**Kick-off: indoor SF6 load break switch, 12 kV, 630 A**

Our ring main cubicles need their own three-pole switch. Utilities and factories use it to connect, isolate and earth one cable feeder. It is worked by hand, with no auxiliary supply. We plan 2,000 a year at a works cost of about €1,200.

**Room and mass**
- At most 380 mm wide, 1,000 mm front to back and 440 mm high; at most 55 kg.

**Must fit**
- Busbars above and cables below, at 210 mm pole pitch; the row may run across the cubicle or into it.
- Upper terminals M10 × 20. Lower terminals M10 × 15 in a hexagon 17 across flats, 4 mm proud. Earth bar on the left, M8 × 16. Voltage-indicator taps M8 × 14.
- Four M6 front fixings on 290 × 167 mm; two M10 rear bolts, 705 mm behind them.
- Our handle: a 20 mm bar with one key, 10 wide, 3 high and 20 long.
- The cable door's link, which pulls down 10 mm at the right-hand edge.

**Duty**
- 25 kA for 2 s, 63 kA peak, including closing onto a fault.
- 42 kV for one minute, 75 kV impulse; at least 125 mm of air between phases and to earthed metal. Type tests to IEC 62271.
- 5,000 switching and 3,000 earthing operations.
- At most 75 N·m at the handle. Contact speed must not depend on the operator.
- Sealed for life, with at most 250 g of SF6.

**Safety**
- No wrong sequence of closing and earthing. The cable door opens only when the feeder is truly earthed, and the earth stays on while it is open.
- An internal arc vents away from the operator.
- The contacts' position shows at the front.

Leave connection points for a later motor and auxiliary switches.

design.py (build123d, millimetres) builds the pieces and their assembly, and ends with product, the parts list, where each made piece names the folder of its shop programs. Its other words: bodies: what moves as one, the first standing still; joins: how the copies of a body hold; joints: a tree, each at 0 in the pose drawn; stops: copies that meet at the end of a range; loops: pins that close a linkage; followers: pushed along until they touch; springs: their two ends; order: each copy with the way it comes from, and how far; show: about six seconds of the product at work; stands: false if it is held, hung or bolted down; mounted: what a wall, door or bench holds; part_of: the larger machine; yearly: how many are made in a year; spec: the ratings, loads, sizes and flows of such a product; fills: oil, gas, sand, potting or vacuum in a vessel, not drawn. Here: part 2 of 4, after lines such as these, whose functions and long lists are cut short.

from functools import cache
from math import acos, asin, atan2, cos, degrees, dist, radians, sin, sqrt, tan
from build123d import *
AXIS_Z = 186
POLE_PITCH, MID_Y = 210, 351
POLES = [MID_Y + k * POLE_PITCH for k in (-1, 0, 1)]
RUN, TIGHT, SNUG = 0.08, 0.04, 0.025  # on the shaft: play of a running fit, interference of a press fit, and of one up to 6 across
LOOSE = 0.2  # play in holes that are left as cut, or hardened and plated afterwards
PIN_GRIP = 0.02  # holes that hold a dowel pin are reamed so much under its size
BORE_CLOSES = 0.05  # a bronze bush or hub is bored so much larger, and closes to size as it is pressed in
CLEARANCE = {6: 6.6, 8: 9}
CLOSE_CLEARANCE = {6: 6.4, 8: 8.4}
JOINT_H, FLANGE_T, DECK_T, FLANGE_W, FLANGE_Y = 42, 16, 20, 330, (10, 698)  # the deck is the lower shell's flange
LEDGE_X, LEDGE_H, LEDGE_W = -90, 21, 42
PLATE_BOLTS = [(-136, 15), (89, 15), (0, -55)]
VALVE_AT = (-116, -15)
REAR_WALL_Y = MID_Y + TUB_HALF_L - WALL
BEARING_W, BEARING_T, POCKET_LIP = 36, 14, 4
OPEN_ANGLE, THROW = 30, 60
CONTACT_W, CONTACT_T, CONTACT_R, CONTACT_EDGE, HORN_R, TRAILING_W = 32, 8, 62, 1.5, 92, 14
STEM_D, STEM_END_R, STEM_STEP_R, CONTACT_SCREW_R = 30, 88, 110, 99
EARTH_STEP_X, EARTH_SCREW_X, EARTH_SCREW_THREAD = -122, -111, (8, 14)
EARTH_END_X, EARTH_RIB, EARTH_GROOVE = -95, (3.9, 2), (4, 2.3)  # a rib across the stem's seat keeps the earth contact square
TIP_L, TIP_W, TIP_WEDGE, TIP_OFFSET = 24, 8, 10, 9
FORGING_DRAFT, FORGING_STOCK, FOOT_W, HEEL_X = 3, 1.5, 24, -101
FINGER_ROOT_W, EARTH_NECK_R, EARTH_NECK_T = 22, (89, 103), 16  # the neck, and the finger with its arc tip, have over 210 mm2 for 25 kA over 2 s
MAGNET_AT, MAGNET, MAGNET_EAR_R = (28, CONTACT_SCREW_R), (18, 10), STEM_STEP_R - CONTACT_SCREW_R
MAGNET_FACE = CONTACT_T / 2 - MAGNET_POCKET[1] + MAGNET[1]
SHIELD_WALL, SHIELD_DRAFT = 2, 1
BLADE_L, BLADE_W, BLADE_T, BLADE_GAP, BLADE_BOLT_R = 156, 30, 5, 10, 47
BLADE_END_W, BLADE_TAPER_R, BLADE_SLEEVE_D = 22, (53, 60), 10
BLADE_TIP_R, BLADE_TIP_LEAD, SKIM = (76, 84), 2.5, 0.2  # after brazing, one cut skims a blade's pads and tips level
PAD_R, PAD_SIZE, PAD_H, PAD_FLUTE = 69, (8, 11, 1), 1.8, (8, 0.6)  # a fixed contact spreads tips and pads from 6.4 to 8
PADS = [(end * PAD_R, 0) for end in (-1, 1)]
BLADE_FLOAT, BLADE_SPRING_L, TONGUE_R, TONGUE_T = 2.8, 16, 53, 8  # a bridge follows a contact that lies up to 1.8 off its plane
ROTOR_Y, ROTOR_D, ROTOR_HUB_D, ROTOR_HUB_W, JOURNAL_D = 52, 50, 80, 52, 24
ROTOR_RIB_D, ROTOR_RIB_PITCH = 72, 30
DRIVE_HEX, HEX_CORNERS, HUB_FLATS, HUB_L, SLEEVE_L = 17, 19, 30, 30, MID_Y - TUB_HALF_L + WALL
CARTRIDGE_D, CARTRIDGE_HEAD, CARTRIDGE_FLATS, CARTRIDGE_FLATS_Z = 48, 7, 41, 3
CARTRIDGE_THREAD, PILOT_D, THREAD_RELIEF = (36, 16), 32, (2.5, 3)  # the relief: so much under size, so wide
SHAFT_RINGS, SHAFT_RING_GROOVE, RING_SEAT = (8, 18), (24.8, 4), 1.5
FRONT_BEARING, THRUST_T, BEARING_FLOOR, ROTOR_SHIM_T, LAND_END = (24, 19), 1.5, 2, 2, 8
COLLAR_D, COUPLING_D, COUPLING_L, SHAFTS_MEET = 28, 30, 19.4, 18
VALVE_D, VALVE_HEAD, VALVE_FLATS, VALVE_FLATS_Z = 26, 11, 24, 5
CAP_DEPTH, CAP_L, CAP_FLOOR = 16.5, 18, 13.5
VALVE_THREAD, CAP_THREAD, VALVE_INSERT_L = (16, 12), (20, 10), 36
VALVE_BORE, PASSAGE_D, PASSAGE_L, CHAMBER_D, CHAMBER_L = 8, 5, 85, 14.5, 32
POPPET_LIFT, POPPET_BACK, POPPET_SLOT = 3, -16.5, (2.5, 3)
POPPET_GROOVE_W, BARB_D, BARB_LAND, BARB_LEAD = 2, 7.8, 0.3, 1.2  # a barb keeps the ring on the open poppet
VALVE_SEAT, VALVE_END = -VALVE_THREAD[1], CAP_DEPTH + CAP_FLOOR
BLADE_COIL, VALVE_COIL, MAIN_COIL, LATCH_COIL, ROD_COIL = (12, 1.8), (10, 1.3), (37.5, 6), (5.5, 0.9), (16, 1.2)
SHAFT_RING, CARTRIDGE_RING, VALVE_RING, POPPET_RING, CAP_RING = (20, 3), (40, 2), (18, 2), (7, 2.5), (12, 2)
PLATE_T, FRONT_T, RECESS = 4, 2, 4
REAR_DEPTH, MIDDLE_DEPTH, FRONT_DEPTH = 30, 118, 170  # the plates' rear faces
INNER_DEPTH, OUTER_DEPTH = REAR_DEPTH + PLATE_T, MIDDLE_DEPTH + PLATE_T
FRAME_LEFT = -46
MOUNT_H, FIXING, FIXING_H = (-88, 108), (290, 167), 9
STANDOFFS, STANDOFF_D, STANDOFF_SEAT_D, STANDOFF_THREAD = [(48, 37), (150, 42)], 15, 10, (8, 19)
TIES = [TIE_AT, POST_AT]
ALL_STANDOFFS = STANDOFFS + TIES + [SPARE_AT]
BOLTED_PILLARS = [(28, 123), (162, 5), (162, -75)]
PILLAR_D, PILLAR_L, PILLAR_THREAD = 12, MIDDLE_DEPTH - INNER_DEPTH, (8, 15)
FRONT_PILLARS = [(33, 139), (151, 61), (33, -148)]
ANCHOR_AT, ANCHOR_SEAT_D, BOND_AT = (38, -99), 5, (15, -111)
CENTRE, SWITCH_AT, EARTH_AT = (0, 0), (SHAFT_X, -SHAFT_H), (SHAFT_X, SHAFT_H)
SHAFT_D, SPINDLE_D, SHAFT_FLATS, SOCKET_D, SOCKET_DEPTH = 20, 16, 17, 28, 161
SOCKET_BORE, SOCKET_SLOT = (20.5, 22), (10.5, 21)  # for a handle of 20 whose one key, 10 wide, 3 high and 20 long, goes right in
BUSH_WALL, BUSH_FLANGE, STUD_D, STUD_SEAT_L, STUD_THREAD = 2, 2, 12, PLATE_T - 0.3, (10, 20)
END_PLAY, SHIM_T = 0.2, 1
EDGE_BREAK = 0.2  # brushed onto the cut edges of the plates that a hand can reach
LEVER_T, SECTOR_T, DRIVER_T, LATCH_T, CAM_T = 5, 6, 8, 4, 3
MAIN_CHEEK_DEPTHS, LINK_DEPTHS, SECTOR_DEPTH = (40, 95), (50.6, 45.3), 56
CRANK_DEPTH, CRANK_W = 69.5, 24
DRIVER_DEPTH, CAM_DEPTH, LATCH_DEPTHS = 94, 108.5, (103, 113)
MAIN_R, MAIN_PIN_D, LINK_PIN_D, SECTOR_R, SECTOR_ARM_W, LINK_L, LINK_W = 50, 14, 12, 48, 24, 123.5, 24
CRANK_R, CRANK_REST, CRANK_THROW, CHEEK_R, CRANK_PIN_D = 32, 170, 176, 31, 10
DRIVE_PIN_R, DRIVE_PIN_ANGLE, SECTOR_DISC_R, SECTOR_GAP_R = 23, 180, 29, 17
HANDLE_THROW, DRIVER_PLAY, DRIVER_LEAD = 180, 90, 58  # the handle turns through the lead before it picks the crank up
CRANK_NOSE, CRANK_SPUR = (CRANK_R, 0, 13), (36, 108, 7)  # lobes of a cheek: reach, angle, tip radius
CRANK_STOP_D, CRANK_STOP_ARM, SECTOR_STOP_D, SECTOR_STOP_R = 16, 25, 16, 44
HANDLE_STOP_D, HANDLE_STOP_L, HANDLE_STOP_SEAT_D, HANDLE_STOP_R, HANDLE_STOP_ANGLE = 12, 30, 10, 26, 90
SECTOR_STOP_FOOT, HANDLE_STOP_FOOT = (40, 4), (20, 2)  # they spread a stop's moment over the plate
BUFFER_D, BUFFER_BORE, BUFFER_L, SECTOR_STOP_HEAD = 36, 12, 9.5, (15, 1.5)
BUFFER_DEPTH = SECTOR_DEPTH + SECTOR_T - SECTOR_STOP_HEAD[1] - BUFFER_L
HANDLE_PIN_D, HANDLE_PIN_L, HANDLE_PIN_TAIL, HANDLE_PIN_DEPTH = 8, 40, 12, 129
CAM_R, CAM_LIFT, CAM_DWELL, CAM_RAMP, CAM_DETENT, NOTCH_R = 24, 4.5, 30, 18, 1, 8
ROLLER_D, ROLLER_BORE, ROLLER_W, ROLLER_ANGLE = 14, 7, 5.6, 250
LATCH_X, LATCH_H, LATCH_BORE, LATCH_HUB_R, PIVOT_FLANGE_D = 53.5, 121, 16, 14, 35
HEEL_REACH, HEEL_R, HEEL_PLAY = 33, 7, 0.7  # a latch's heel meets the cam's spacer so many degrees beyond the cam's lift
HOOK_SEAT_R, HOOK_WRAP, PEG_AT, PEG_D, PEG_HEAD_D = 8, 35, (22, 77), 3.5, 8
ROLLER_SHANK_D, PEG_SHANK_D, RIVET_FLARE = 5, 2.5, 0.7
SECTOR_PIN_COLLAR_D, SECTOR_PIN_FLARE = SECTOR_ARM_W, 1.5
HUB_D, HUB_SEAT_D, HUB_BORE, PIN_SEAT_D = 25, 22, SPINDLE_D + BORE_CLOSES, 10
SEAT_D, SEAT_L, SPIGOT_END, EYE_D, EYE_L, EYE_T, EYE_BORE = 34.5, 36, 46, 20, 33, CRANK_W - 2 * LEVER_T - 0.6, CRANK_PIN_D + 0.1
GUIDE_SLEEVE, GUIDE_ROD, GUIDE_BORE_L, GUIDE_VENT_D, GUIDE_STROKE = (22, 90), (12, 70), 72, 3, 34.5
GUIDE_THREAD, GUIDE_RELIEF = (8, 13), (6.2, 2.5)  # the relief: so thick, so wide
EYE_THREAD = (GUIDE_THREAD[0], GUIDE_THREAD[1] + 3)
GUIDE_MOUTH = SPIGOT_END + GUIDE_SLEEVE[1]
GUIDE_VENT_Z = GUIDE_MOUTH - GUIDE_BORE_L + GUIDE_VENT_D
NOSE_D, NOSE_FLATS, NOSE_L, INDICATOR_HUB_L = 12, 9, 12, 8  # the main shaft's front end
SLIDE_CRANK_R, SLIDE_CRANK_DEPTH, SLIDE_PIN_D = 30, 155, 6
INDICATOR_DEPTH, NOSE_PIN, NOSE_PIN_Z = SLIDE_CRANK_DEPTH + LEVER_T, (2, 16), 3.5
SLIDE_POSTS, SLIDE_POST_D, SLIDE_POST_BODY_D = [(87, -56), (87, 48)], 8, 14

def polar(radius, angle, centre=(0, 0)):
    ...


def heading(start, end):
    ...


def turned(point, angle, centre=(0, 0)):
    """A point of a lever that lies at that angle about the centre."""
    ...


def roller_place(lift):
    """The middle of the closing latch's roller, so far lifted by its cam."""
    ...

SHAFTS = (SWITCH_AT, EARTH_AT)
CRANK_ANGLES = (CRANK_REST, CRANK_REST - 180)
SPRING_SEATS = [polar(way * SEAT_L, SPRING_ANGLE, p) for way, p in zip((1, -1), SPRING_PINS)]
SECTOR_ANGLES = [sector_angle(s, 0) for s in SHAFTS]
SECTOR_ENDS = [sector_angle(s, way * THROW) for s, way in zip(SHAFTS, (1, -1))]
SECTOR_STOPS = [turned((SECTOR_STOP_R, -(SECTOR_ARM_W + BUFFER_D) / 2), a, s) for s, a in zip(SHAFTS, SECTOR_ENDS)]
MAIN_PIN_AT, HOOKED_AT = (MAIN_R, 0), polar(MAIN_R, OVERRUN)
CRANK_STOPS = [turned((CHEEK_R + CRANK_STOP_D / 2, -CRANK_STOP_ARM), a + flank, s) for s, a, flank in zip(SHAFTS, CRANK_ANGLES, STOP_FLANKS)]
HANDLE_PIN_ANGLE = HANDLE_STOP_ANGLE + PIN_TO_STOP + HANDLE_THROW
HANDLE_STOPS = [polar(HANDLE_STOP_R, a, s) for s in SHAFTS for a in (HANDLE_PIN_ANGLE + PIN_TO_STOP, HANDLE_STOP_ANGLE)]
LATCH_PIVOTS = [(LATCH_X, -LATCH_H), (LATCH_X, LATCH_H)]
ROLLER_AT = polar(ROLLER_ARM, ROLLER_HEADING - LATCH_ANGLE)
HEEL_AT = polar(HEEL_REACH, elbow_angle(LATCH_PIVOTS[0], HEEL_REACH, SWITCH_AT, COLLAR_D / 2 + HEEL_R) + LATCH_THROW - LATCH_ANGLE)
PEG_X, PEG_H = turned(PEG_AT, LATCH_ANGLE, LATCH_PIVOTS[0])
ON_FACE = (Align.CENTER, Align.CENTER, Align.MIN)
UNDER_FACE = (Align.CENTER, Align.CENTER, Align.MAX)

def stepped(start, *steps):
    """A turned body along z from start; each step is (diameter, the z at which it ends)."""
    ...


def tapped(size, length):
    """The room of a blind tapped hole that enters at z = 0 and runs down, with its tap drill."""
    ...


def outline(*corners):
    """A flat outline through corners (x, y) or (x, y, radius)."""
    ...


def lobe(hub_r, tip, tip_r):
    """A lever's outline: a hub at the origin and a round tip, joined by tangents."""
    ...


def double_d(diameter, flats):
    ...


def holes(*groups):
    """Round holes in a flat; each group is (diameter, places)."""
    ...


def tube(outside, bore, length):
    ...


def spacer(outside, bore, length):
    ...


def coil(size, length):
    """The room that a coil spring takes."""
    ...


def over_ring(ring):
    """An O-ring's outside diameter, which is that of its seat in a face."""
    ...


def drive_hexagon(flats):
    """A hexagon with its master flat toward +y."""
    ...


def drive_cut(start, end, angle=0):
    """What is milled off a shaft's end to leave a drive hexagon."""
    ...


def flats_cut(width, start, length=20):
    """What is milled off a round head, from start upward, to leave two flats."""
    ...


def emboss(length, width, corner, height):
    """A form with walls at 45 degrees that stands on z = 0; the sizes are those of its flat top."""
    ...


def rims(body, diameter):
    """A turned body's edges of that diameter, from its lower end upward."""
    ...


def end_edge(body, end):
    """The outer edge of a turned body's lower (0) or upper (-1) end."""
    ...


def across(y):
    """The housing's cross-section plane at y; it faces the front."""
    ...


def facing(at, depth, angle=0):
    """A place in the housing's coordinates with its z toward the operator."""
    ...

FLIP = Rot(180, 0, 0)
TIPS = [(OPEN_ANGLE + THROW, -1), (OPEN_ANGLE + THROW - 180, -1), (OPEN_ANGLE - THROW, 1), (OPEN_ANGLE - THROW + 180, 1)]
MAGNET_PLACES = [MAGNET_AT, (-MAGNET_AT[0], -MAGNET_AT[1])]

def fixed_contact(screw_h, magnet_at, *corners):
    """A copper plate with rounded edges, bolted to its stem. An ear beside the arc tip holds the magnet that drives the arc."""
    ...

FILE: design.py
def make_lower_contact():
    half, ear, under, horn = CONTACT_W / 2, MAGNET_AT[0], MAGNET_AT[1] - MAGNET_EAR_R, TIPS[2][0]
    return fixed_contact(
        -CONTACT_SCREW_R, MAGNET_PLACES[1], (-ear, -STEM_STEP_R), (half, -STEM_STEP_R, 4), (half, -HORN_R, 4), (50, -HORN_R, 16),
        (*turned((HORN_R, -TRAILING_W), horn), 20), (*turned((HORN_R, TIP_OFFSET), horn), 5), (*turned((CONTACT_R, TIP_OFFSET), horn), 2),
        (38, -CONTACT_R, 10), (-TIP_OFFSET, -CONTACT_R, 2), (-TIP_OFFSET, -under, 2), (-ear, -under),
    )


def ear_outline(radius, length, corner):
    """A round end about the magnet, and a shank of that length toward the contact."""
    with BuildSketch() as flat:
        with BuildLine():
            ThreePointArc((0, -radius), (radius, 0), (0, radius))
            FilletPolyline((0, radius), (-length, radius), (-length, -radius), (0, -radius), radius=corner)
        make_face()
    return flat.sketch


def shield_form():
    """The shield's outside, about the magnet's axis; it parts in the contact's middle plane."""
    with BuildPart() as form:
        extrude(ear_outline(MAGNET_EAR_R + SHIELD_WALL, MAGNET_AT[0] - CONTACT_W / 2, 1), amount=CONTACT_T / 2 + SHIELD_WALL, taper=SHIELD_DRAFT)
        fillet(form.edges().group_by(Axis.Z)[-1], 0.7)
        mirror(about=Plane.XY)
        with BuildSketch():
            Circle(MAGNET[0] / 2 + SHIELD_WALL)
        extrude(amount=MAGNET_FACE + SHIELD_WALL, taper=SHIELD_DRAFT)
        fillet(form.edges().group_by(Axis.Z)[-1], SHIELD_WALL)
    return form.part


def make_magnet_shield():
    """PFA, moulded over ear and magnet. It shuts the magnet in its pocket, and leaves the arc tip as the nearest bare metal to the parting blade."""
    with BuildPart() as ear:
        extrude(ear_outline(MAGNET_EAR_R, MAGNET_AT[0], 4), amount=CONTACT_T / 2, both=True)
        fillet(ear.edges().filter_by(Plane.XY), CONTACT_EDGE)
        Cylinder(MAGNET[0] / 2, MAGNET_FACE, align=ON_FACE)
    with BuildPart() as shield:
        add(shield_form())
        add(ear.part, mode=Mode.SUBTRACT)
    return shield.part


def earth_contact_forging():
    """A tapered finger on a thick neck and a foot, parted in its middle plane; the foot has stock above and below."""
    finger, (inner, outer), lap = TIPS[3][0], EARTH_NECK_R, 6
    toe, sole, instep = EARTH_STEP_X + 1, LEDGE_H - FORGING_STOCK, LEDGE_H + CONTACT_T + FORGING_STOCK
    with BuildPart() as forging:
        extrude(outline(
            turned((inner + lap, TIP_OFFSET), finger), (*turned((CONTACT_R, TIP_OFFSET), finger), 2),
            (*turned((CONTACT_R, -TRAILING_W), finger), 8), turned((inner + lap, -FINGER_ROOT_W), finger),
        ), amount=CONTACT_T / 2, taper=FORGING_DRAFT)
        fillet(forging.edges().group_by(Axis.Z)[-1], CONTACT_EDGE)
        extrude(outline(
            (HEEL_X, LEDGE_H + 2, 2), (LEDGE_X - 4, LEDGE_H + 2, 2), (*turned((inner, TIP_OFFSET + lap), finger), 2.5),
            (*turned((inner, -FINGER_ROOT_W - lap), finger), 3), (*turned((outer, -FINGER_ROOT_W - lap), finger), 8), (HEEL_X, LEDGE_H + 24, 12),
        ), amount=EARTH_NECK_T / 2, taper=FORGING_DRAFT)
        fillet(forging.edges(Select.NEW).filter_by_position(Axis.Z, 0.1, CONTACT_T), 2)
        fillet(forging.edges().group_by(Axis.Z)[-1], CONTACT_EDGE)
        extrude(outline((toe, sole, 2.5), (LEDGE_X + 2, sole, 2.5), (LEDGE_X + 2, instep, 2.5), (toe, instep, 2.5)), amount=FOOT_W / 2, taper=FORGING_DRAFT)
        fillet(forging.edges(Select.NEW), 2)
        fillet(forging.edges().group_by(Axis.Z)[-1], CONTACT_EDGE)
        mirror(about=Plane.XY)
    return forging.part


def make_earth_contact():
    with BuildPart() as contact:
        add(earth_contact_forging())
        with Locations((EARTH_SCREW_X, LEDGE_H)):
            Box(50, 5, 2 * FOOT_W, align=(Align.CENTER, Align.MAX, Align.CENTER), mode=Mode.SUBTRACT)
        with Locations((HEEL_X - 0.5, LEDGE_H + CONTACT_T)):
            Box(30, 5, 2 * FOOT_W, align=(Align.MAX, Align.MIN, Align.CENTER), mode=Mode.SUBTRACT)
        with Locations((EARTH_END_X - EARTH_RIB[0] / 2, LEDGE_H)):
            Box(*EARTH_GROOVE, 2 * FOOT_W, align=(Align.CENTER, Align.MIN, Align.CENTER), mode=Mode.SUBTRACT)
        with Locations(Pos(EARTH_SCREW_X, LEDGE_H, 0) * Rot(90, 0, 0)):
            Hole(CLEARANCE[8] / 2)
    return contact.part


def make_arc_tip():
    """Its wedge parts the blades as they enter; its corners are rounded for the field across the open gap."""
    root, land = CONTACT_T / 2, 0.5
    nose = root - (TIP_W - land) * tan(radians(TIP_WEDGE))
    with BuildPart() as tip:
        with BuildSketch(Plane.YZ):
            add(outline((0, -root), (land, -root), (TIP_W, -nose, 2), (TIP_W, nose, 2), (land, root), (0, root)))
        extrude(amount=TIP_L)
        extrude(outline((0, 0), (TIP_L, 0), (TIP_L, TIP_W, 3), (0, TIP_W, 7)), amount=root, both=True, mode=Mode.INTERSECT)
    return tip.part


def blade_blank():
    end, side, neck, (wide_to, narrow_from) = BLADE_L / 2, BLADE_W / 2, BLADE_END_W / 2, BLADE_TAPER_R
    edge = [(wide_to, side, 6), (narrow_from, neck, 6), (end, neck, 2)]
    half = edge + [(x, -y, radius) for x, y, radius in edge[::-1]]
    with BuildSketch() as blank:
        add(outline(*half, *[(-x, -y, radius) for x, y, radius in half]))
        add(holes((CLOSE_CLEARANCE[6], [(-BLADE_BOLT_R, 0), (BLADE_BOLT_R, 0)])), mode=Mode.SUBTRACT)
    return blank.sketch


def make_blade():
    """A flute parts each embossed pad into two lands that share the current. A fault current draws the twin blades together and presses them harder."""
    flute_d, flute_t = PAD_FLUTE
    with BuildPart() as blade:
        extrude(blade_blank(), amount=BLADE_T)
        for z, mode in ((BLADE_T, Mode.ADD), (0, Mode.SUBTRACT)):
            with Locations(*[(*at, z) for at in PADS]):
                add(emboss(*PAD_SIZE, PAD_H + SKIM), mode=mode)
        split(bisect_by=Plane.XY.offset(BLADE_T + PAD_H), keep=Keep.BOTTOM)
        with Locations((0, 0, BLADE_T + PAD_H - flute_t + flute_d / 2)):
            Cylinder(flute_d / 2, BLADE_L, rotation=(0, 90, 0), mode=Mode.SUBTRACT)
    return blade.part


def blade_tip_blank():
    (inner, outer), side, face = BLADE_TIP_R, BLADE_W / 2, BLADE_T + PAD_H + SKIM
    with BuildPart() as tip:
        with BuildSketch(Plane.YZ.offset(inner)):
            add(outline((-side, 0), (side, 0), (side, face, BLADE_TIP_LEAD), (-side, face, BLADE_TIP_LEAD)))
        extrude(amount=outer - inner)
        extrude(outline((inner, -side, 1), (outer, -side, 4), (outer, side, 4), (inner, side, 1)), amount=face, mode=Mode.INTERSECT)
        Box(BLADE_L, BLADE_W, BLADE_T, align=ON_FACE, mode=Mode.SUBTRACT)
    return tip.part


def make_blade_tip():
    """It caps a blade's end and is wider than the pad, so it touches first, lifts the blade, parts last, and keeps the arc off the pad.
    Once the pad is on the contact, the springs bow the blade over it, and the tip outside it is relieved."""
    with BuildPart() as tip:
        add(blade_tip_blank())
        split(bisect_by=Plane.XY.offset(BLADE_T + PAD_H), keep=Keep.BOTTOM)
    return tip.part


def make_blade_sleeve():
    """It keeps the free blades apart, and slides with them in a notch of the rotor's tongue."""
    with BuildPart() as sleeve:
        Cylinder(BLADE_SLEEVE_D / 2, BLADE_GAP)
        Hole(6.2 / 2)
    return sleeve.part


def make_blade_spring():
    return coil(BLADE_COIL, BLADE_SPRING_L)


def rotor_hub_blank():
    with BuildPart() as blank:
        with BuildSketch():
            RegularPolygon(HUB_FLATS / 2, 6, major_radius=False)
        extrude(amount=-HUB_L)
        with Locations((0, 0, -20)):
            add(tube(40, 26, 5), mode=Mode.SUBTRACT)
    return blank.part


def make_rotor_hub():
    with BuildPart() as hub:
        add(rotor_hub_blank())
        with BuildSketch():
            add(drive_hexagon(DRIVE_HEX))
        extrude(amount=-HUB_L, mode=Mode.SUBTRACT)
    return hub.part


def make_rotor():
    """Along y. Each bridge lies along x, in two slots with a tongue between them."""
    shaft, hub, crest, shoulder = ROTOR_D / 2, ROTOR_HUB_D / 2, ROTOR_RIB_D / 2, REAR_WALL_Y - BEARING_T
    profile = [(0, ROTOR_Y), (shaft, ROTOR_Y, 2)]
    for y in POLES:
        front, rear = y - ROTOR_HUB_W / 2, y + ROTOR_HUB_W / 2
        profile += [(shaft, front - 6, 6), (hub, front, 5), (hub, rear, 5), (shaft, rear + 6, 6)]
        for rib in (y + POLE_PITCH / 2 + k * ROTOR_RIB_PITCH for k in (-1, 0, 1) if y < POLES[-1]):  # creepage ribs
            profile += [(shaft, rib - 5, 3), (crest, rib - 2.5, 2), (crest, rib + 2.5, 2), (shaft, rib + 5, 3)]
    journal, end = (JOURNAL_D - 0.2) / 2, REAR_WALL_Y - BEARING_FLOOR - ROTOR_SHIM_T - END_PLAY
    profile += [(shaft, shoulder - 6, 4), (journal, shoulder - 6, 1.5), (journal, end, 1), (0, end)]
    slot = (BLADE_GAP - TONGUE_T) / 2 + BLADE_T + BLADE_FLOAT
    with BuildPart() as rotor:
        revolve(outline(*profile), Axis.Y)
        with BuildSketch(*[across(y) for y in POLES]):
            RectangleRounded(2 * TONGUE_R, BLADE_W - 4, 4)
            for s in (-1, 1):
                SlotCenterPoint((s * TONGUE_R, 0), (s * BLADE_BOLT_R, 0), BLADE_SLEEVE_D + LOOSE, mode=Mode.SUBTRACT)
        extrude(amount=TONGUE_T / 2, both=True)
        with Locations(*[(0, y + s * (TONGUE_T + slot) / 2) for y in POLES for s in (-1, 1)]):
            Box(BLADE_L, slot, BLADE_W + 0.3, mode=Mode.SUBTRACT)
        with Locations(facing((0, 0), -ROTOR_Y)):
            add(rotor_hub_blank(), mode=Mode.SUBTRACT)
    return rotor.part


def make_rear_bearing():
    width, length = BEARING_W - 0.1, BEARING_T - 0.1
    with BuildPart() as bearing:
        with BuildSketch():
            Circle(width / 2)
            Rectangle(width, JOINT_H, align=(Align.CENTER, Align.MIN))
        extrude(amount=length)
        with Locations((0, 0, BEARING_FLOOR)):
            Cylinder(JOURNAL_D / 2, length, align=ON_FACE, mode=Mode.SUBTRACT)
    return bearing.part


def make_rotor_shim():
    """It takes up the castings' scatter in length: chosen from 0.5 to 3.5 thick, it leaves the rotor 0.2 to 0.6 of end float."""
    return stepped(0, (JOURNAL_D - 0.5, ROTOR_SHIM_T))


def make_drive_shaft():
    """The gas pushes its collar against the flange of the front bearing."""
    rear, front, lead_in = 2 - ROTOR_Y - HUB_L, SHAFTS_MEET - 0.5, 1.5
    with BuildPart() as shaft:
        add(stepped(
            rear, (HEX_CORNERS, -ROTOR_Y), (COLLAR_D, -SLEEVE_L - THRUST_T - END_PLAY), (SHAFT_D - RUN, LAND_END - lead_in), (HEX_CORNERS, front),
        ))
        with Locations((0, 0, LAND_END)):
            Cone((SHAFT_D - RUN) / 2, HEX_CORNERS / 2, lead_in, align=UNDER_FACE)  # eases the land into the O-rings
        chamfer([end_edge(shaft, 0), end_edge(shaft, -1)], 0.8)
        chamfer(rims(shaft, COLLAR_D), 0.4)
        for start, end in ((rear, -ROTOR_Y), (LAND_END, front)):
            add(drive_cut(start, end), mode=Mode.SUBTRACT)
    return shaft.part


def make_seal_cartridge():
    (size, length), (under, relief), (seat_d, seat_l) = CARTRIDGE_THREAD, THREAD_RELIEF, FRONT_BEARING
    bore = SHAFT_D + 0.2
    with BuildPart() as cartridge:
        add(stepped(-SLEEVE_L, (PILOT_D - RUN, -length), (size, -relief), (size - under, 0), (CARTRIDGE_D, CARTRIDGE_HEAD)))
        add(stepped(-SLEEVE_L, (seat_d, seat_l + 1 - SLEEVE_L), (bore, CARTRIDGE_HEAD)), mode=Mode.SUBTRACT)
        chamfer([end_edge(cartridge, 0), rims(cartridge, size)[0], end_edge(cartridge, -1)], 1)
        chamfer([rims(cartridge, seat_d)[0], *rims(cartridge, bore)], 0.5)
        with Locations(*[(0, 0, -y) for y in SHAFT_RINGS]):
            Cylinder(SHAFT_RING_GROOVE[0] / 2, SHAFT_RING_GROOVE[1], mode=Mode.SUBTRACT)
        add(flats_cut(CARTRIDGE_FLATS, CARTRIDGE_FLATS_Z), mode=Mode.SUBTRACT)
    return cartridge.part


def make_front_bearing():
    bore = SHAFT_D + 0.1  # it closes as the bush is pressed in and warms
    with BuildPart() as bearing:
        add(stepped(-THRUST_T, (COLLAR_D + 2, 0), (FRONT_BEARING[0] + TIGHT, FRONT_BEARING[1])))
        Hole(bore / 2)
        chamfer([end_edge(bearing, -1), *rims(bearing, bore)], 0.5)
    return bearing.part


def make_coupling():
    with BuildPart() as coupling:
        with BuildSketch():
            Circle(COUPLING_D / 2)
            add(drive_hexagon(DRIVE_HEX), mode=Mode.SUBTRACT)
        extrude(amount=COUPLING_L)
        chamfer(rims(coupling, COUPLING_D), 0.5)
    return coupling.part


# ---------------------------------------------------------------- Fill valve


def make_valve_body():
    under, relief = THREAD_RELIEF
    with BuildPart() as body:
        add(stepped(
            VALVE_SEAT, (VALVE_THREAD[0], -relief), (VALVE_THREAD[0] - under, 0), (VALVE_D, VALVE_HEAD),
            (CAP_THREAD[0] - under, VALVE_END - CAP_THREAD[1]), (CAP_THREAD[0], VALVE_END),
        ))
        chamfer([end_edge(body, 0), end_edge(body, -1)], 1)
        Hole(VALVE_BORE / 2)
        add(flats_cut(VALVE_FLATS, VALVE_FLATS_Z), mode=Mode.SUBTRACT)
    return body.part


def poppet_blank():
    """Tail, head, ring groove, barb, and the stem that the filling hose pushes in"""
    stem, crest = VALVE_BORE - 1, VALVE_SEAT + BARB_LAND
    with BuildPart() as blank:
        add(stepped(
            POPPET_LIFT - CHAMBER_L, (7, POPPET_BACK), (CHAMBER_D - 1, VALVE_SEAT - POPPET_GROOVE_W), (POPPET_RING[0], VALVE_SEAT), (BARB_D, crest), (stem, 10),
        ))
        with Locations((0, 0, crest)):
            Cone(BARB_D / 2, stem / 2, BARB_LEAD, align=ON_FACE)  # leads the ring on, and the barb into the bore
        chamfer([end_edge(blank, 0), end_edge(blank, -1)], 0.3)
    return blank.part


def make_valve_poppet():
    with BuildPart() as poppet:
        add(poppet_blank())
        with Locations((0, 0, POPPET_LIFT - CHAMBER_L)):
            Box(10, *POPPET_SLOT, align=ON_FACE, mode=Mode.SUBTRACT)  # lets gas pass when the tail is on its stop
    return poppet.part


def make_valve_spring():
    return coil(VALVE_COIL, CHAMBER_L + POPPET_BACK)


def make_valve_cap():
    with BuildPart() as cap:
        add(hexagon(VALVE_FLATS, CAP_L))
        # The thread with its relief, and the seat of an O-ring that backs the poppet up
        add(stepped(0, CAP_THREAD, (CAP_THREAD[0] + 0.5, CAP_FLOOR), (over_ring(CAP_RING), CAP_FLOOR + RING_SEAT)), mode=Mode.SUBTRACT)
    return cap.part


# ---------------------------------------------------------------- Mechanism frame


def cut_edges(plate):
    """Where the cut walls of a plate meet its two sides."""
    walls = plate.faces().filter_by(lambda face: abs(face.normal_at().Z) < 0.01)
    sides = set((plate.faces() - walls).edges())
    return [edge for edge in walls.edges() if edge in sides]


def make_mounting_plate():
    """The seal cartridge's head centres it on the rotor's axis."""
    with BuildPart() as plate:
        with BuildSketch():
            with Locations((0, sum(MOUNT_H) / 2)):
                RectangleRounded(FLANGE_W, MOUNT_H[1] - MOUNT_H[0], 3)
            with Locations((0, FIXING_H)), GridLocations(*FIXING, 2, 2):
                Circle(CLEARANCE[6] / 2, mode=Mode.SUBTRACT)  # the cubicle's fixing pattern, M6 at 290 x 167
            add(holes(
                (CARTRIDGE_D + 0.3, [CENTRE]), (VALVE_D + 3, [VALVE_AT]), (CLEARANCE[8], PLATE_BOLTS), (STANDOFF_SEAT_D, ALL_STANDOFFS),
            ), mode=Mode.SUBTRACT)
        extrude(amount=PLATE_T)
        chamfer(cut_edges(plate), EDGE_BREAK)
    return plate.part


def make_standoff():
    with BuildPart() as standoff:
        add(stepped(0.5, (STANDOFF_SEAT_D - 0.3, PLATE_T), (STANDOFF_D, REAR_DEPTH)))
        chamfer([end_edge(standoff, 0), end_edge(standoff, -1)], 0.5)
        with Locations((0, 0, REAR_DEPTH)):
            add(tapped(*STANDOFF_THREAD), mode=Mode.SUBTRACT)
    return standoff.part

def make_rear_plate():
    """Two ears on its right carry the crank stops"""
    with BuildPart() as plate:
        with BuildSketch():
            add(outline(
                (FRAME_LEFT, 132, 10), (FRAME_LEFT, -160, 6), (98, -160, 10), (108, -165, 10), (132, -165, 12), (132, -112, 10),
                (172, -88, 8), (172, 54, 8), (157, 60, 10), (157, 131, 10), (138, 131, 10), (127, 109, 3), (120, 132, 14),
            ))
            add(holes(
                (SHAFT_D + 2 * BUSH_WALL, [CENTRE]), (SPINDLE_D + 2 * BUSH_WALL, SHAFTS), (STUD_D, SECTOR_STOPS + CRANK_STOPS),
                (CLOSE_CLEARANCE[8], STANDOFFS + BOLTED_PILLARS + TIES),
                (7, [(-35, 124)]), (6, [(-35, 72)]), (5, [(-35, -77), (-35, -148)]),
            ), mode=Mode.SUBTRACT)
        extrude(amount=PLATE_T)
    return plate.part


def make_middle_plate():
    with BuildPart() as plate:
        with BuildSketch():
            add(outline(
                (FRAME_LEFT, 146, 10), (FRAME_LEFT, -84, 10), (-97, -84, 10), (-97, -135, 5), (-70, -135, 8), (-70, -AXIS_Z + 10, 3),
                (-14, -AXIS_Z + 10, 2), (-14, -150, 2), (13, -150, 2), (13, -AXIS_Z, 2), (130, -AXIS_Z, 3), (130, -150, 3), (177, -150, 3), (177, 146, 3),
            ))
            add(holes(
                (CLOSE_CLEARANCE[8], BOLTED_PILLARS + TIES), (CLOSE_CLEARANCE[6], FRONT_PILLARS), (HANDLE_STOP_SEAT_D, HANDLE_STOPS),
                (10, STANDOFFS),  # a key reaches the fixing screws through these
                (30, [(-70, -108), (105, 65)]), (10, [(-31, h) for h in (130, 90, 35)]), (7, [(-7, 134)]),  # for motor and auxiliary switches
                (6, [(-36, -22), (-36, -76), (128, 137), (167, 139)]), (5, [(-36, -150), (-21, -169), (22, 136), (167, 128)]),
            ), mode=Mode.SUBTRACT)
        extrude(amount=PLATE_T)
        chamfer(cut_edges(plate), EDGE_BREAK)
        seats = holes(
            (SHAFT_D + 2 * BUSH_WALL, [CENTRE, *SHAFTS]), (STUD_D, CRANK_STOPS + LATCH_PIVOTS),
            (SLIDE_POST_D, SLIDE_POSTS), (ANCHOR_SEAT_D, [ANCHOR_AT]), (8, [BOND_AT]),
        )
        extrude(seats, amount=PLATE_T, mode=Mode.SUBTRACT)
    return plate.part


def make_pillar():
    with BuildPart() as pillar:
        Cylinder(PILLAR_D / 2, PILLAR_L, align=ON_FACE)
        chamfer(rims(pillar, PILLAR_D), 0.3)
        with Locations(Pos(0, 0, PILLAR_L), FLIP):
            add(tapped(*PILLAR_THREAD), mode=Mode.SUBTRACT)
    return pillar.part


def make_tie_sleeve():
    return spacer(PILLAR_D, CLEARANCE[8], PILLAR_L)


def bush(shaft):
    """Its shank ends inside the thinnest plate."""
    bore = shaft + BORE_CLOSES
    with BuildPart() as piece:
        add(stepped(PLATE_T - STUD_SEAT_L, (shaft + 2 * BUSH_WALL + TIGHT, PLATE_T), (shaft + 4 * BUSH_WALL, PLATE_T + BUSH_FLANGE)))
        Hole(bore / 2, 2 * PLATE_T)
        chamfer([end_edge(piece, 0), end_edge(piece, -1), *rims(piece, bore)], 0.3)
    return piece.part


def make_large_bush():
    return bush(SHAFT_D)


def make_small_bush():
    return bush(SPINDLE_D)


def make_sector_stop():
    """The buffer is pushed on over its head."""
    (head_d, head_l), seat = SECTOR_STOP_HEAD, BUFFER_DEPTH - INNER_DEPTH
    with BuildPart() as stop:
        add(stepped(
            -STUD_SEAT_L, (STUD_D - RUN, 0), SECTOR_STOP_FOOT, (SECTOR_STOP_D, seat), (BUFFER_BORE - RUN, seat + BUFFER_L), (head_d, seat + BUFFER_L + head_l),
        ))
        chamfer([end_edge(stop, 0), end_edge(stop, -1)], 0.8)
    return stop.part


def make_stop_buffer():
    """A ring of polyurethane, 95 Shore A. The toggle's knee lands on it with up to 5 J, and squeezes its wall by under a third"""
    return tube(BUFFER_D, BUFFER_BORE, BUFFER_L)


def make_crank_stop():
    """A pillar of the frame; its spigots take the crank's blow into both plates."""
    with BuildPart() as stop:
        add(stepped(-STUD_SEAT_L, (STUD_D - RUN, 0), (CRANK_STOP_D, PILLAR_L), (STUD_D - RUN, PILLAR_L + STUD_SEAT_L)))
        chamfer([end_edge(stop, 0), end_edge(stop, -1)], 0.3)
        with Locations(Pos(0, 0, PILLAR_L + STUD_SEAT_L), Pos(0, 0, -STUD_SEAT_L) * FLIP):
            add(tapped(*STANDOFF_THREAD), mode=Mode.SUBTRACT)
    return stop.part


def stud(*steps):
    """A turned stud that stands on the middle plate, held by an M10 lock nut."""
    with BuildPart() as piece:
        add(stepped(-STUD_THREAD[1], (STUD_THREAD[0], -STUD_SEAT_L), (STUD_D - RUN, 0), *steps))
        chamfer([end_edge(piece, 0), end_edge(piece, -1)], 1)
    return piece.part


def make_latch_stud():
    """The closing latch's pivot. It stands far off the plate, and so has a wide flange."""
    journal, clip = LATCH_BORE - LOOSE, MIDDLE_DEPTH - LATCH_DEPTHS[0] + END_PLAY
    return stud((PIVOT_FLANGE_D, clip - LATCH_T - 2 * END_PLAY), (journal, clip), (12, clip + 1.35), (journal, clip + 4.5))


def make_latch_pivot():
    """The earthing latch swings between a shim and its wide head, which keep it from tilting."""
    return stud((LATCH_BORE - LOOSE, MIDDLE_DEPTH - LATCH_DEPTHS[1] + END_PLAY), (PIVOT_FLANGE_D, 9))


def make_handle_stop():
    with BuildPart() as stop:
        add(stepped(-STUD_SEAT_L, (HANDLE_STOP_SEAT_D - LOOSE, 0), HANDLE_STOP_FOOT, (HANDLE_STOP_D, HANDLE_STOP_L)))
        chamfer([end_edge(stop, 0), end_edge(stop, -1)], 0.8)
    return stop.part


def make_anchor_post():
    """It takes the return spring of the motor option."""
    with BuildPart() as post:
        add(stepped(-PLATE_T, (ANCHOR_SEAT_D + SNUG, 0), (7, 24), (5, 26), (8, 28)))
        chamfer([end_edge(post, 0), end_edge(post, -1)], 0.3)
    return post.part


# ---------------------------------------------------------------- Main shaft and linkage

TAILS = [(-26, -10), (-32, 5)]  # the main cheeks' outputs for auxiliary switches
TAIL_PIN_D, MAIN_BODY_D, MAIN_HEX_END = 6, 22, REAR_DEPTH - BUSH_FLANGE - END_PLAY


def main_shaft_blank():
    """Each cheek is welded against a shoulder. Shims on the plates' inner faces leave the end play to the pillars' length alone."""
    collar, inset = MAIN_CHEEK_DEPTHS[0] + LEVER_T, SHIM_T + END_PLAY
    with BuildPart() as blank:
        add(stepped(
            SHAFTS_MEET, (HEX_CORNERS, MAIN_HEX_END), (SHAFT_D - RUN, INNER_DEPTH + inset), (MAIN_BODY_D - RUN, collar),
            (COLLAR_D, collar + LEVER_T), (HUB_D, MAIN_CHEEK_DEPTHS[1]), (MAIN_BODY_D - RUN, MIDDLE_DEPTH - inset), (SHAFT_D - RUN, 129),
            (16, 131), (18, 135), (16, 137), (18, SLIDE_CRANK_DEPTH), (NOSE_D - RUN, SLIDE_CRANK_DEPTH + NOSE_L),
        ))
        chamfer([end_edge(blank, 0), end_edge(blank, -1)], 0.8)
    return blank.part


def make_main_shaft():
    with BuildPart() as shaft:
        add(main_shaft_blank())
        add(drive_cut(SHAFTS_MEET, MAIN_HEX_END, OPEN_ANGLE), mode=Mode.SUBTRACT)
        add(flats_cut(NOSE_FLATS - RUN, SLIDE_CRANK_DEPTH), mode=Mode.SUBTRACT)
        with Locations(Pos(0, 0, INDICATOR_DEPTH + NOSE_PIN_Z) * Rot(90, 0, 0)):
            Hole((NOSE_PIN[0] - PIN_GRIP) / 2)
    return shaft.part


def main_cheek(hub_r, tail, pin):
    with BuildPart() as cheek:
        with BuildSketch():
            add(lobe(hub_r, MAIN_PIN_AT, 13))
            add(lobe(hub_r, tail, 11))
            add(holes((MAIN_BODY_D, [CENTRE]), (pin, [MAIN_PIN_AT]), (TAIL_PIN_D, [tail])), mode=Mode.SUBTRACT)
        extrude(amount=LEVER_T)
    return cheek.part


def make_rear_cheek():
    return main_cheek(27, TAILS[0], PIN_SEAT_D)


def make_front_cheek():
    return main_cheek(24, TAILS[1], MAIN_PIN_D)


def make_output_pin():
    with BuildPart() as pin:
        add(stepped(0, (TAIL_PIN_D + SNUG, LEVER_T), (2 * TAIL_PIN_D, LEVER_T + 1.5), (TAIL_PIN_D, LEVER_T + 4)))
        chamfer([end_edge(pin, 0), end_edge(pin, -1)], 0.3)
    return pin.part


def make_main_pin():
    """It is pressed through the front cheek and both links into the rear cheek; the latches catch its front end."""
    rear, front = MAIN_CHEEK_DEPTHS
    with BuildPart() as pin:
        add(stepped(
            rear, (PIN_SEAT_D + TIGHT, rear + LEVER_T), (LINK_PIN_D - RUN, SECTOR_DEPTH - 0.1), (MAIN_PIN_D - 0.2, front),
            (MAIN_PIN_D + TIGHT, MIDDLE_DEPTH - 1),
        ))
        chamfer([end_edge(pin, 0), end_edge(pin, -1)], 0.5)
    return pin.part


def make_link():
    with BuildPart() as link:
        with BuildSketch():
            add(lobe(LINK_W / 2, (LINK_L, 0), LINK_W / 2))
            add(holes((LINK_PIN_D, [(0, 0), (LINK_L, 0)])), mode=Mode.SUBTRACT)
        extrude(amount=LEVER_T)
    return link.part


def sector_gap(side):
    """The drive pin runs free in it, so that the spring crank passes dead centre before the contacts move."""
    rest = CRANK_ANGLES[side] + DRIVE_PIN_ANGLE - SECTOR_ANGLES[side]
    free = CRANK_THROW - (SECTOR_ANGLES[side] - SECTOR_ENDS[side])
    flank, beyond = (CRANK_PIN_D + 0.3) / 2, SECTOR_DISC_R + 6
    apex = polar(-flank / sin(radians(free / 2)), rest - free / 2)
    with BuildSketch() as gap:
        add(outline(apex, turned((3 * beyond, flank), rest), turned((3 * beyond, -flank), rest - free)))
        Circle(beyond, mode=Mode.INTERSECT)
        Circle(SECTOR_GAP_R, mode=Mode.SUBTRACT)
        fillet(gap.edges().filter_by(GeomType.LINE).vertices(), 4.5)
    return gap.sketch


def sector_blank(gap):
    """Its arm lies along x."""
    with BuildSketch() as blank:
        Circle(SECTOR_DISC_R)
        add(lobe(SECTOR_ARM_W / 2, (SECTOR_R, 0), SECTOR_ARM_W / 2))
        fillet(blank.vertices().filter_by_position(Axis.X, 1, SECTOR_DISC_R), 2)
        add(gap, mode=Mode.SUBTRACT)
        add(holes((HUB_SEAT_D, [CENTRE]), (PIN_SEAT_D, [(SECTOR_R, 0)])), mode=Mode.SUBTRACT)
    return blank.sketch


def sector(side):
    with BuildPart() as piece:
        extrude(sector_blank(sector_gap(side)), amount=SECTOR_T)
        with Locations((SECTOR_R, 0, SECTOR_T)):
            CounterSinkHole(PIN_SEAT_D / 2, PIN_SEAT_D / 2 + SECTOR_PIN_FLARE, counter_sink_angle=90)
    return piece.part


def make_switch_sector():
    return sector(0)


def make_earth_sector():
    return sector(1)


def make_sector_hub():
    with BuildPart() as hub:
        add(stepped(INNER_DEPTH + END_PLAY, (HUB_D, SECTOR_DEPTH), (HUB_SEAT_D + TIGHT, CRANK_DEPTH - END_PLAY)))
        Hole(HUB_BORE / 2, 2 * CRANK_DEPTH)
        chamfer([end_edge(hub, 0), end_edge(hub, -1), *rims(hub, HUB_BORE)], 0.5)
    return hub.part


def sector_pin(side, *steps):
    """It is pressed into its sector up to the shoulder, and its soft end is spread flush into the countersink on the far side."""
    clip, seat, face = LINK_DEPTHS[side] - END_PLAY, PIN_SEAT_D + TIGHT, SECTOR_DEPTH + SECTOR_T
    with BuildPart() as pin:
        add(stepped(clip - 3.5, (LINK_PIN_D - RUN, clip - 1.1), (8, clip), *steps, (seat, face)))
        chamfer(end_edge(pin, 0), 0.5)
        with Locations((0, 0, face)):
            Cone(seat / 2, PIN_SEAT_D / 2 + SECTOR_PIN_FLARE, SECTOR_PIN_FLARE - TIGHT / 2, align=UNDER_FACE)
    return pin.part


def make_sector_pin():
    """The switch link runs right beside its sector."""
    return sector_pin(0, (LINK_PIN_D - RUN, SECTOR_DEPTH))


def make_earth_sector_pin():
    """The earth link runs far off its sector: a wide collar and the rivet head take the moment off the seat."""
    return sector_pin(1, (LINK_PIN_D - RUN, LINK_DEPTHS[0]), (SECTOR_PIN_COLLAR_D, SECTOR_DEPTH))


# ---------------------------------------------------------------- Spring drive

FLATS_DEPTHS, RUN_OUT_R = (CRANK_DEPTH + CRANK_W + END_PLAY, CAM_DEPTH + CAM_T + 1.5), 5
SHAFT_CLIP_DEPTH = REAR_DEPTH - BUSH_FLANGE - SHIM_T - 0.1  # the shim is chosen from 0.5 to 1.5 to suit the plates' thickness
KEYED_HOLE = (SHAFT_D + LOOSE, SHAFT_FLATS + LOOSE)
CRANK_PINS = [(CRANK_R, 0), polar(DRIVE_PIN_R, DRIVE_PIN_ANGLE)]


def operating_shaft_blank():
    clip, head = SHAFT_CLIP_DEPTH, OUTER_DEPTH + BUSH_FLANGE + 0.1
    with BuildPart() as blank:
        add(stepped(
            clip - 4.5, (SPINDLE_D - RUN, clip - 1.35), (12, clip), (SPINDLE_D - RUN, FLATS_DEPTHS[0]), (SHAFT_D - RUN, head), (SOCKET_D, SOCKET_DEPTH),
        ))
        with Locations((0, 0, SOCKET_DEPTH)):
            Hole(SOCKET_BORE[0] / 2, SOCKET_BORE[1])
        chamfer([end_edge(blank, 0), end_edge(blank, -1), rims(blank, SOCKET_BORE[0])[-1]], 0.8)
    return blank.part


def make_operating_shaft():
    """The socket's one slot points down at rest, and up after the stroke."""
    start, end = FLATS_DEPTHS
    with BuildPart() as shaft:
        add(operating_shaft_blank())
        with Locations((0, 0, SOCKET_DEPTH)):
            Box(SOCKET_SLOT[0], SOCKET_D, SOCKET_SLOT[1], align=(Align.CENTER, Align.MAX, Align.MAX), mode=Mode.SUBTRACT)
        # Flats for driver and cam, which run out short of the front bush
        with BuildSketch(Plane.XZ):
            for x in (s * ((SHAFT_FLATS - RUN) / 2 + RUN_OUT_R) for s in (-1, 1)):
                SlotCenterPoint((x, start), (x, end), 2 * RUN_OUT_R)
        extrude(amount=SHAFT_D, both=True, mode=Mode.SUBTRACT)
        with Locations(Pos(0, 0, HANDLE_PIN_DEPTH) * Rot(0, 0, HANDLE_PIN_ANGLE) * Rot(0, 90, 0)):
            Hole((HANDLE_PIN_D - PIN_GRIP) / 2)
    return shaft.part


def make_driver():
    """Two fingers, with play between them so that the spring can throw the crank ahead of the handle.
    Before the handle is back on its stop, the second finger has forced sticking contacts apart."""
    pushes = CRANK_REST + DRIVE_PIN_ANGLE + DRIVER_LEAD
    face, hub_r = CRANK_PIN_D / 2, 17
    with BuildPart() as driver:
        with BuildSketch() as flat:
            Circle(hub_r)
            for angle, side in ((pushes, 1), (pushes - DRIVER_PLAY, -1)):
                add(outline((0, side * face), (28, side * face, 1), (27, side * (face + 8), 4), (0, side * 16.5)), rotation=angle)
            fillet(flat.edges().filter_by(GeomType.LINE).vertices().sort_by_distance((0, 0, 0))[:4], 1)
            add(double_d(*KEYED_HOLE), mode=Mode.SUBTRACT)
        extrude(amount=DRIVER_T)
    return driver.part


def make_latch_cam():
    """Its lobe lifts the latch in the last degrees before dead centre. At each end of the stroke the roller drops into a notch and holds the idle shaft."""
    low = CAM_R + CAM_DETENT
    high = low + CAM_LIFT
    middle, foot = ROLLER_ANGLE + HANDLE_THROW, CAM_DWELL + CAM_RAMP
    dwell = [polar(high, middle + a) for a in (-CAM_DWELL, 0, CAM_DWELL)]
    base = [polar(low, middle + a) for a in (foot, 180, -foot)]
    with BuildPart() as cam:
        with BuildSketch() as flat:
            with BuildLine():
                ThreePointArc(*dwell)
                Line(dwell[2], base[0])
                ThreePointArc(*base)
                Line(base[2], dwell[0])
            make_face()
            fillet([flat.vertices().sort_by_distance((*p, 0))[0] for p in dwell[::2]], 6)
            fillet([flat.vertices().sort_by_distance((*p, 0))[0] for p in base[::2]], NOTCH_R)
            for lift, turn in ((0, 0), (CAM_LIFT, HANDLE_THROW)):
                with Locations(polar(CAM_R + lift + NOTCH_R, heading(SWITCH_AT, roller_place(lift)) + turn)):
                    Circle(NOTCH_R, mode=Mode.SUBTRACT)
            add(double_d(*KEYED_HOLE), mode=Mode.SUBTRACT)
        extrude(amount=CAM_T)
    return cam.part


def make_cam_spacer():
    return spacer(COLLAR_D, SHAFT_D + 0.5, CAM_DEPTH - DRIVER_DEPTH - DRIVER_T - 0.1)


def crank_cheek(*lobes):
    with BuildPart() as cheek:
        with BuildSketch():
            for reach, angle, tip_r in lobes:
                add(lobe(CHEEK_R, polar(reach, angle), tip_r))
            add(holes((HUB_SEAT_D, [CENTRE]), (CRANK_PIN_D - PIN_GRIP, CRANK_PINS)), mode=Mode.SUBTRACT)
        extrude(amount=LEVER_T)
    return cheek.part


def make_switch_cheek():
    """It rests on its stop with a spur, clear of the link's path."""
    return crank_cheek(CRANK_NOSE, CRANK_SPUR)


def make_earth_cheek():
    return crank_cheek(CRANK_NOSE)


def make_crank_hub():
    with BuildPart() as hub:
        add(stepped(0, (HUB_SEAT_D + TIGHT, LEVER_T), (HUB_D, CRANK_W - LEVER_T), (HUB_SEAT_D + TIGHT, CRANK_W)))
        Hole(HUB_BORE / 2)
        chamfer([end_edge(hub, 0), end_edge(hub, -1), *rims(hub, HUB_BORE)], 0.5)
    return hub.part


def guide_eye_blank():
    """Along z from its eye: shank, spring seat, and the spigot inside the spring."""
    with BuildPart() as blank:
        add(stepped(-EYE_D / 2, (EYE_D, EYE_L), (SEAT_D, SEAT_L), (GUIDE_SLEEVE[0], SPIGOT_END)))
        chamfer(end_edge(blank, 0), 4)  # clears the earth crank's stop
        chamfer(end_edge(blank, -1), 0.3)
    return blank.part


def make_guide_eye():
    """One is screwed onto the rod and one onto the sleeve, with thread locker. The spring bears on the eyes alone."""
    with BuildPart() as eye:
        add(guide_eye_blank())
        add(flats_cut(EYE_T, -EYE_L, 50), rotation=(180, 0, 90), mode=Mode.SUBTRACT)
        with Locations(Rot(90, 0, 0)):
            Hole(EYE_BORE / 2)
        with Locations((0, 0, SPIGOT_END)):
            add(tapped(*EYE_THREAD), mode=Mode.SUBTRACT)
    return eye.part


def guide_half(diameter, length):
    """Bright bar, along z from the eye that its stud is screwed into."""
    (size, stud_l), (neck_d, neck_l) = GUIDE_THREAD, GUIDE_RELIEF
    with BuildPart() as half:
        add(stepped(SPIGOT_END - stud_l, (size, SPIGOT_END - neck_l), (neck_d, SPIGOT_END), (diameter, SPIGOT_END + length)))
        chamfer([end_edge(half, 0), end_edge(half, -1)], 0.8)
    return half.part


def make_guide_rod():
    return guide_half(*GUIDE_ROD)


def make_guide_sleeve():
    """It keeps the spring straight. The greased rod slides in it, and a cross hole lets the air out."""
    bore, floor, lead_in = (GUIDE_ROD[0] + LOOSE) / 2, GUIDE_MOUTH - GUIDE_BORE_L, 0.5
    with BuildPart() as sleeve:
        add(guide_half(*GUIDE_SLEEVE))
        with BuildSketch(Plane.XZ):
            add(outline((0, floor - 0.6 * bore), (bore, floor), (bore, GUIDE_MOUTH - lead_in), (bore + lead_in, GUIDE_MOUTH), (0, GUIDE_MOUTH)))
        revolve(axis=Axis.Z, mode=Mode.SUBTRACT)
        with Locations(Pos(0, 0, GUIDE_VENT_Z) * Rot(90, 0, 0)):
            Hole(GUIDE_VENT_D / 2)
    return sleeve.part


def make_main_spring():
    """It is sized for a contact speed of about 4 m/s, and works between 120 and 640 MPa."""
    return coil(MAIN_COIL, dist(*SPRING_SEATS))


def latch_blank():
    """A hook along y from the pivot. Its round seat cradles the main pin, which rides back in over its ramp; its heel keeps it from flying out."""
    face = dist(LATCH_PIVOTS[0], HOOKED_AT) + MAIN_PIN_D / 2
    seat, back = (0, face - HOOK_SEAT_R), HEEL_AT[0] + HEEL_R
    lip = polar(HOOK_SEAT_R, 90 + HOOK_WRAP, seat)
    nose = lip[0] - 2
    with BuildSketch() as blank:
        add(outline(
            (-9, 0), (10, 0), HEEL_AT, (back, HEEL_AT[1]), (back, face + 14, 10), (12, face + 21, 4), (nose, face + 2, 2), (nose, lip[1], 1),
            (0, lip[1]), seat, (HOOK_SEAT_R, seat[1]), (HOOK_SEAT_R, PEG_AT[1], 30),
        ))
        with Locations(seat):
            Circle(HOOK_SEAT_R, mode=Mode.SUBTRACT)
        add(lobe(LATCH_HUB_R, ROLLER_AT, 8))
        add(lobe(LATCH_HUB_R, HEEL_AT, HEEL_R))
        fillet(blank.vertices().sort_by_distance((LATCH_HUB_R, 0))[0], 6)
        add(holes((LATCH_BORE, [CENTRE]), (ROLLER_SHANK_D, [ROLLER_AT]), (PEG_SHANK_D, [PEG_AT])), mode=Mode.SUBTRACT)
    return blank.sketch


def make_latch():
    with BuildPart() as latch:
        extrude(latch_blank(), amount=LATCH_T)
        for shank, at in ((ROLLER_SHANK_D, ROLLER_AT), (PEG_SHANK_D, PEG_AT)):
            with Locations(Pos(*at) * FLIP):
                CounterSinkHole(shank / 2, shank / 2 + RIVET_FLARE, counter_sink_angle=90)
    return latch.part


def make_latch_roller():
    return spacer(ROLLER_D, ROLLER_BORE, ROLLER_W)


def shoulder_rivet(hole, *steps):
    """It stands on the latch, and its shank is spread flush into the countersink underneath."""
    with BuildPart() as rivet:
        add(stepped(0, (hole - RUN, LATCH_T), *steps))
        chamfer(end_edge(rivet, -1), 0.3)
        Cone(hole / 2 + RIVET_FLARE, (hole - RUN) / 2, RIVET_FLARE + RUN / 2, align=ON_FACE)
    return rivet.part


def make_roller_pin():
    return shoulder_rivet(ROLLER_SHANK_D, (ROLLER_BORE - RUN, LATCH_T + ROLLER_W + END_PLAY), (10, LATCH_T + 7.5))


def make_latch_peg():
    """The spring's hook lies under its head."""
    return shoulder_rivet(PEG_SHANK_D, (PEG_D, LATCH_T + 6), (PEG_HEAD_D, LATCH_T + 7.5))


def make_latch_spring():
    return coil(LATCH_COIL, -2 * PEG_H - PEG_D)


# ---------------------------------------------------------------- Front plate, indicator and interlocks

# Set-back tabs for key locks: x from, x to, the height at which the step begins, and the tab's end.
LOCK_TABS = [(12, 58, 123, 108), (12, 58, 62, 78), (28, 59, -63, -79), (8, 54, -123, -108)]
DIMPLE_R = 8


def recesses():
    """The floors of the screw dimples, which run out over the edge, and of the lock tabs: middle, length, width, corner."""
    for (x, h), (out_x, out_h) in zip(FRONT_PILLARS, ((1, 30), (30, -30), (-40, -30))):
        yield (x + out_x / 2, h + out_h / 2), 2 * DIMPLE_R + abs(out_x), 2 * DIMPLE_R + abs(out_h), DIMPLE_R
    for left, right, root, end in LOCK_TABS:
        yield ((left + right) / 2, (root + end) / 2 + (RECESS if end > root else -RECESS)), right - left + 2 * RECESS, abs(end - root), 3


def front_form(sunk):
    """All that lies behind the front plate's face (sunk = 0) or behind its back (sunk = FRONT_T)."""
    top, grow = FRONT_T - sunk, sunk * tan(radians(22.5))
    with BuildPart() as form:
        with Locations((60, 0, top)):
            Box(300, 420, 30, align=UNDER_FACE)
        for middle, length, width, corner in recesses():
            with Locations(Pos(*middle, top) * FLIP):
                add(emboss(length + 2 * grow, width + 2 * grow, corner + grow, RECESS), mode=Mode.SUBTRACT)
        fillet([edge for wire in form.faces().sort_by(Axis.Z)[-1].inner_wires() for edge in wire.edges()], 2 * FRONT_T - sunk)
        fillet(form.faces().filter_by(Plane.XY).group_by(Axis.Z)[1].edges(), FRONT_T + sunk)
    return form.part
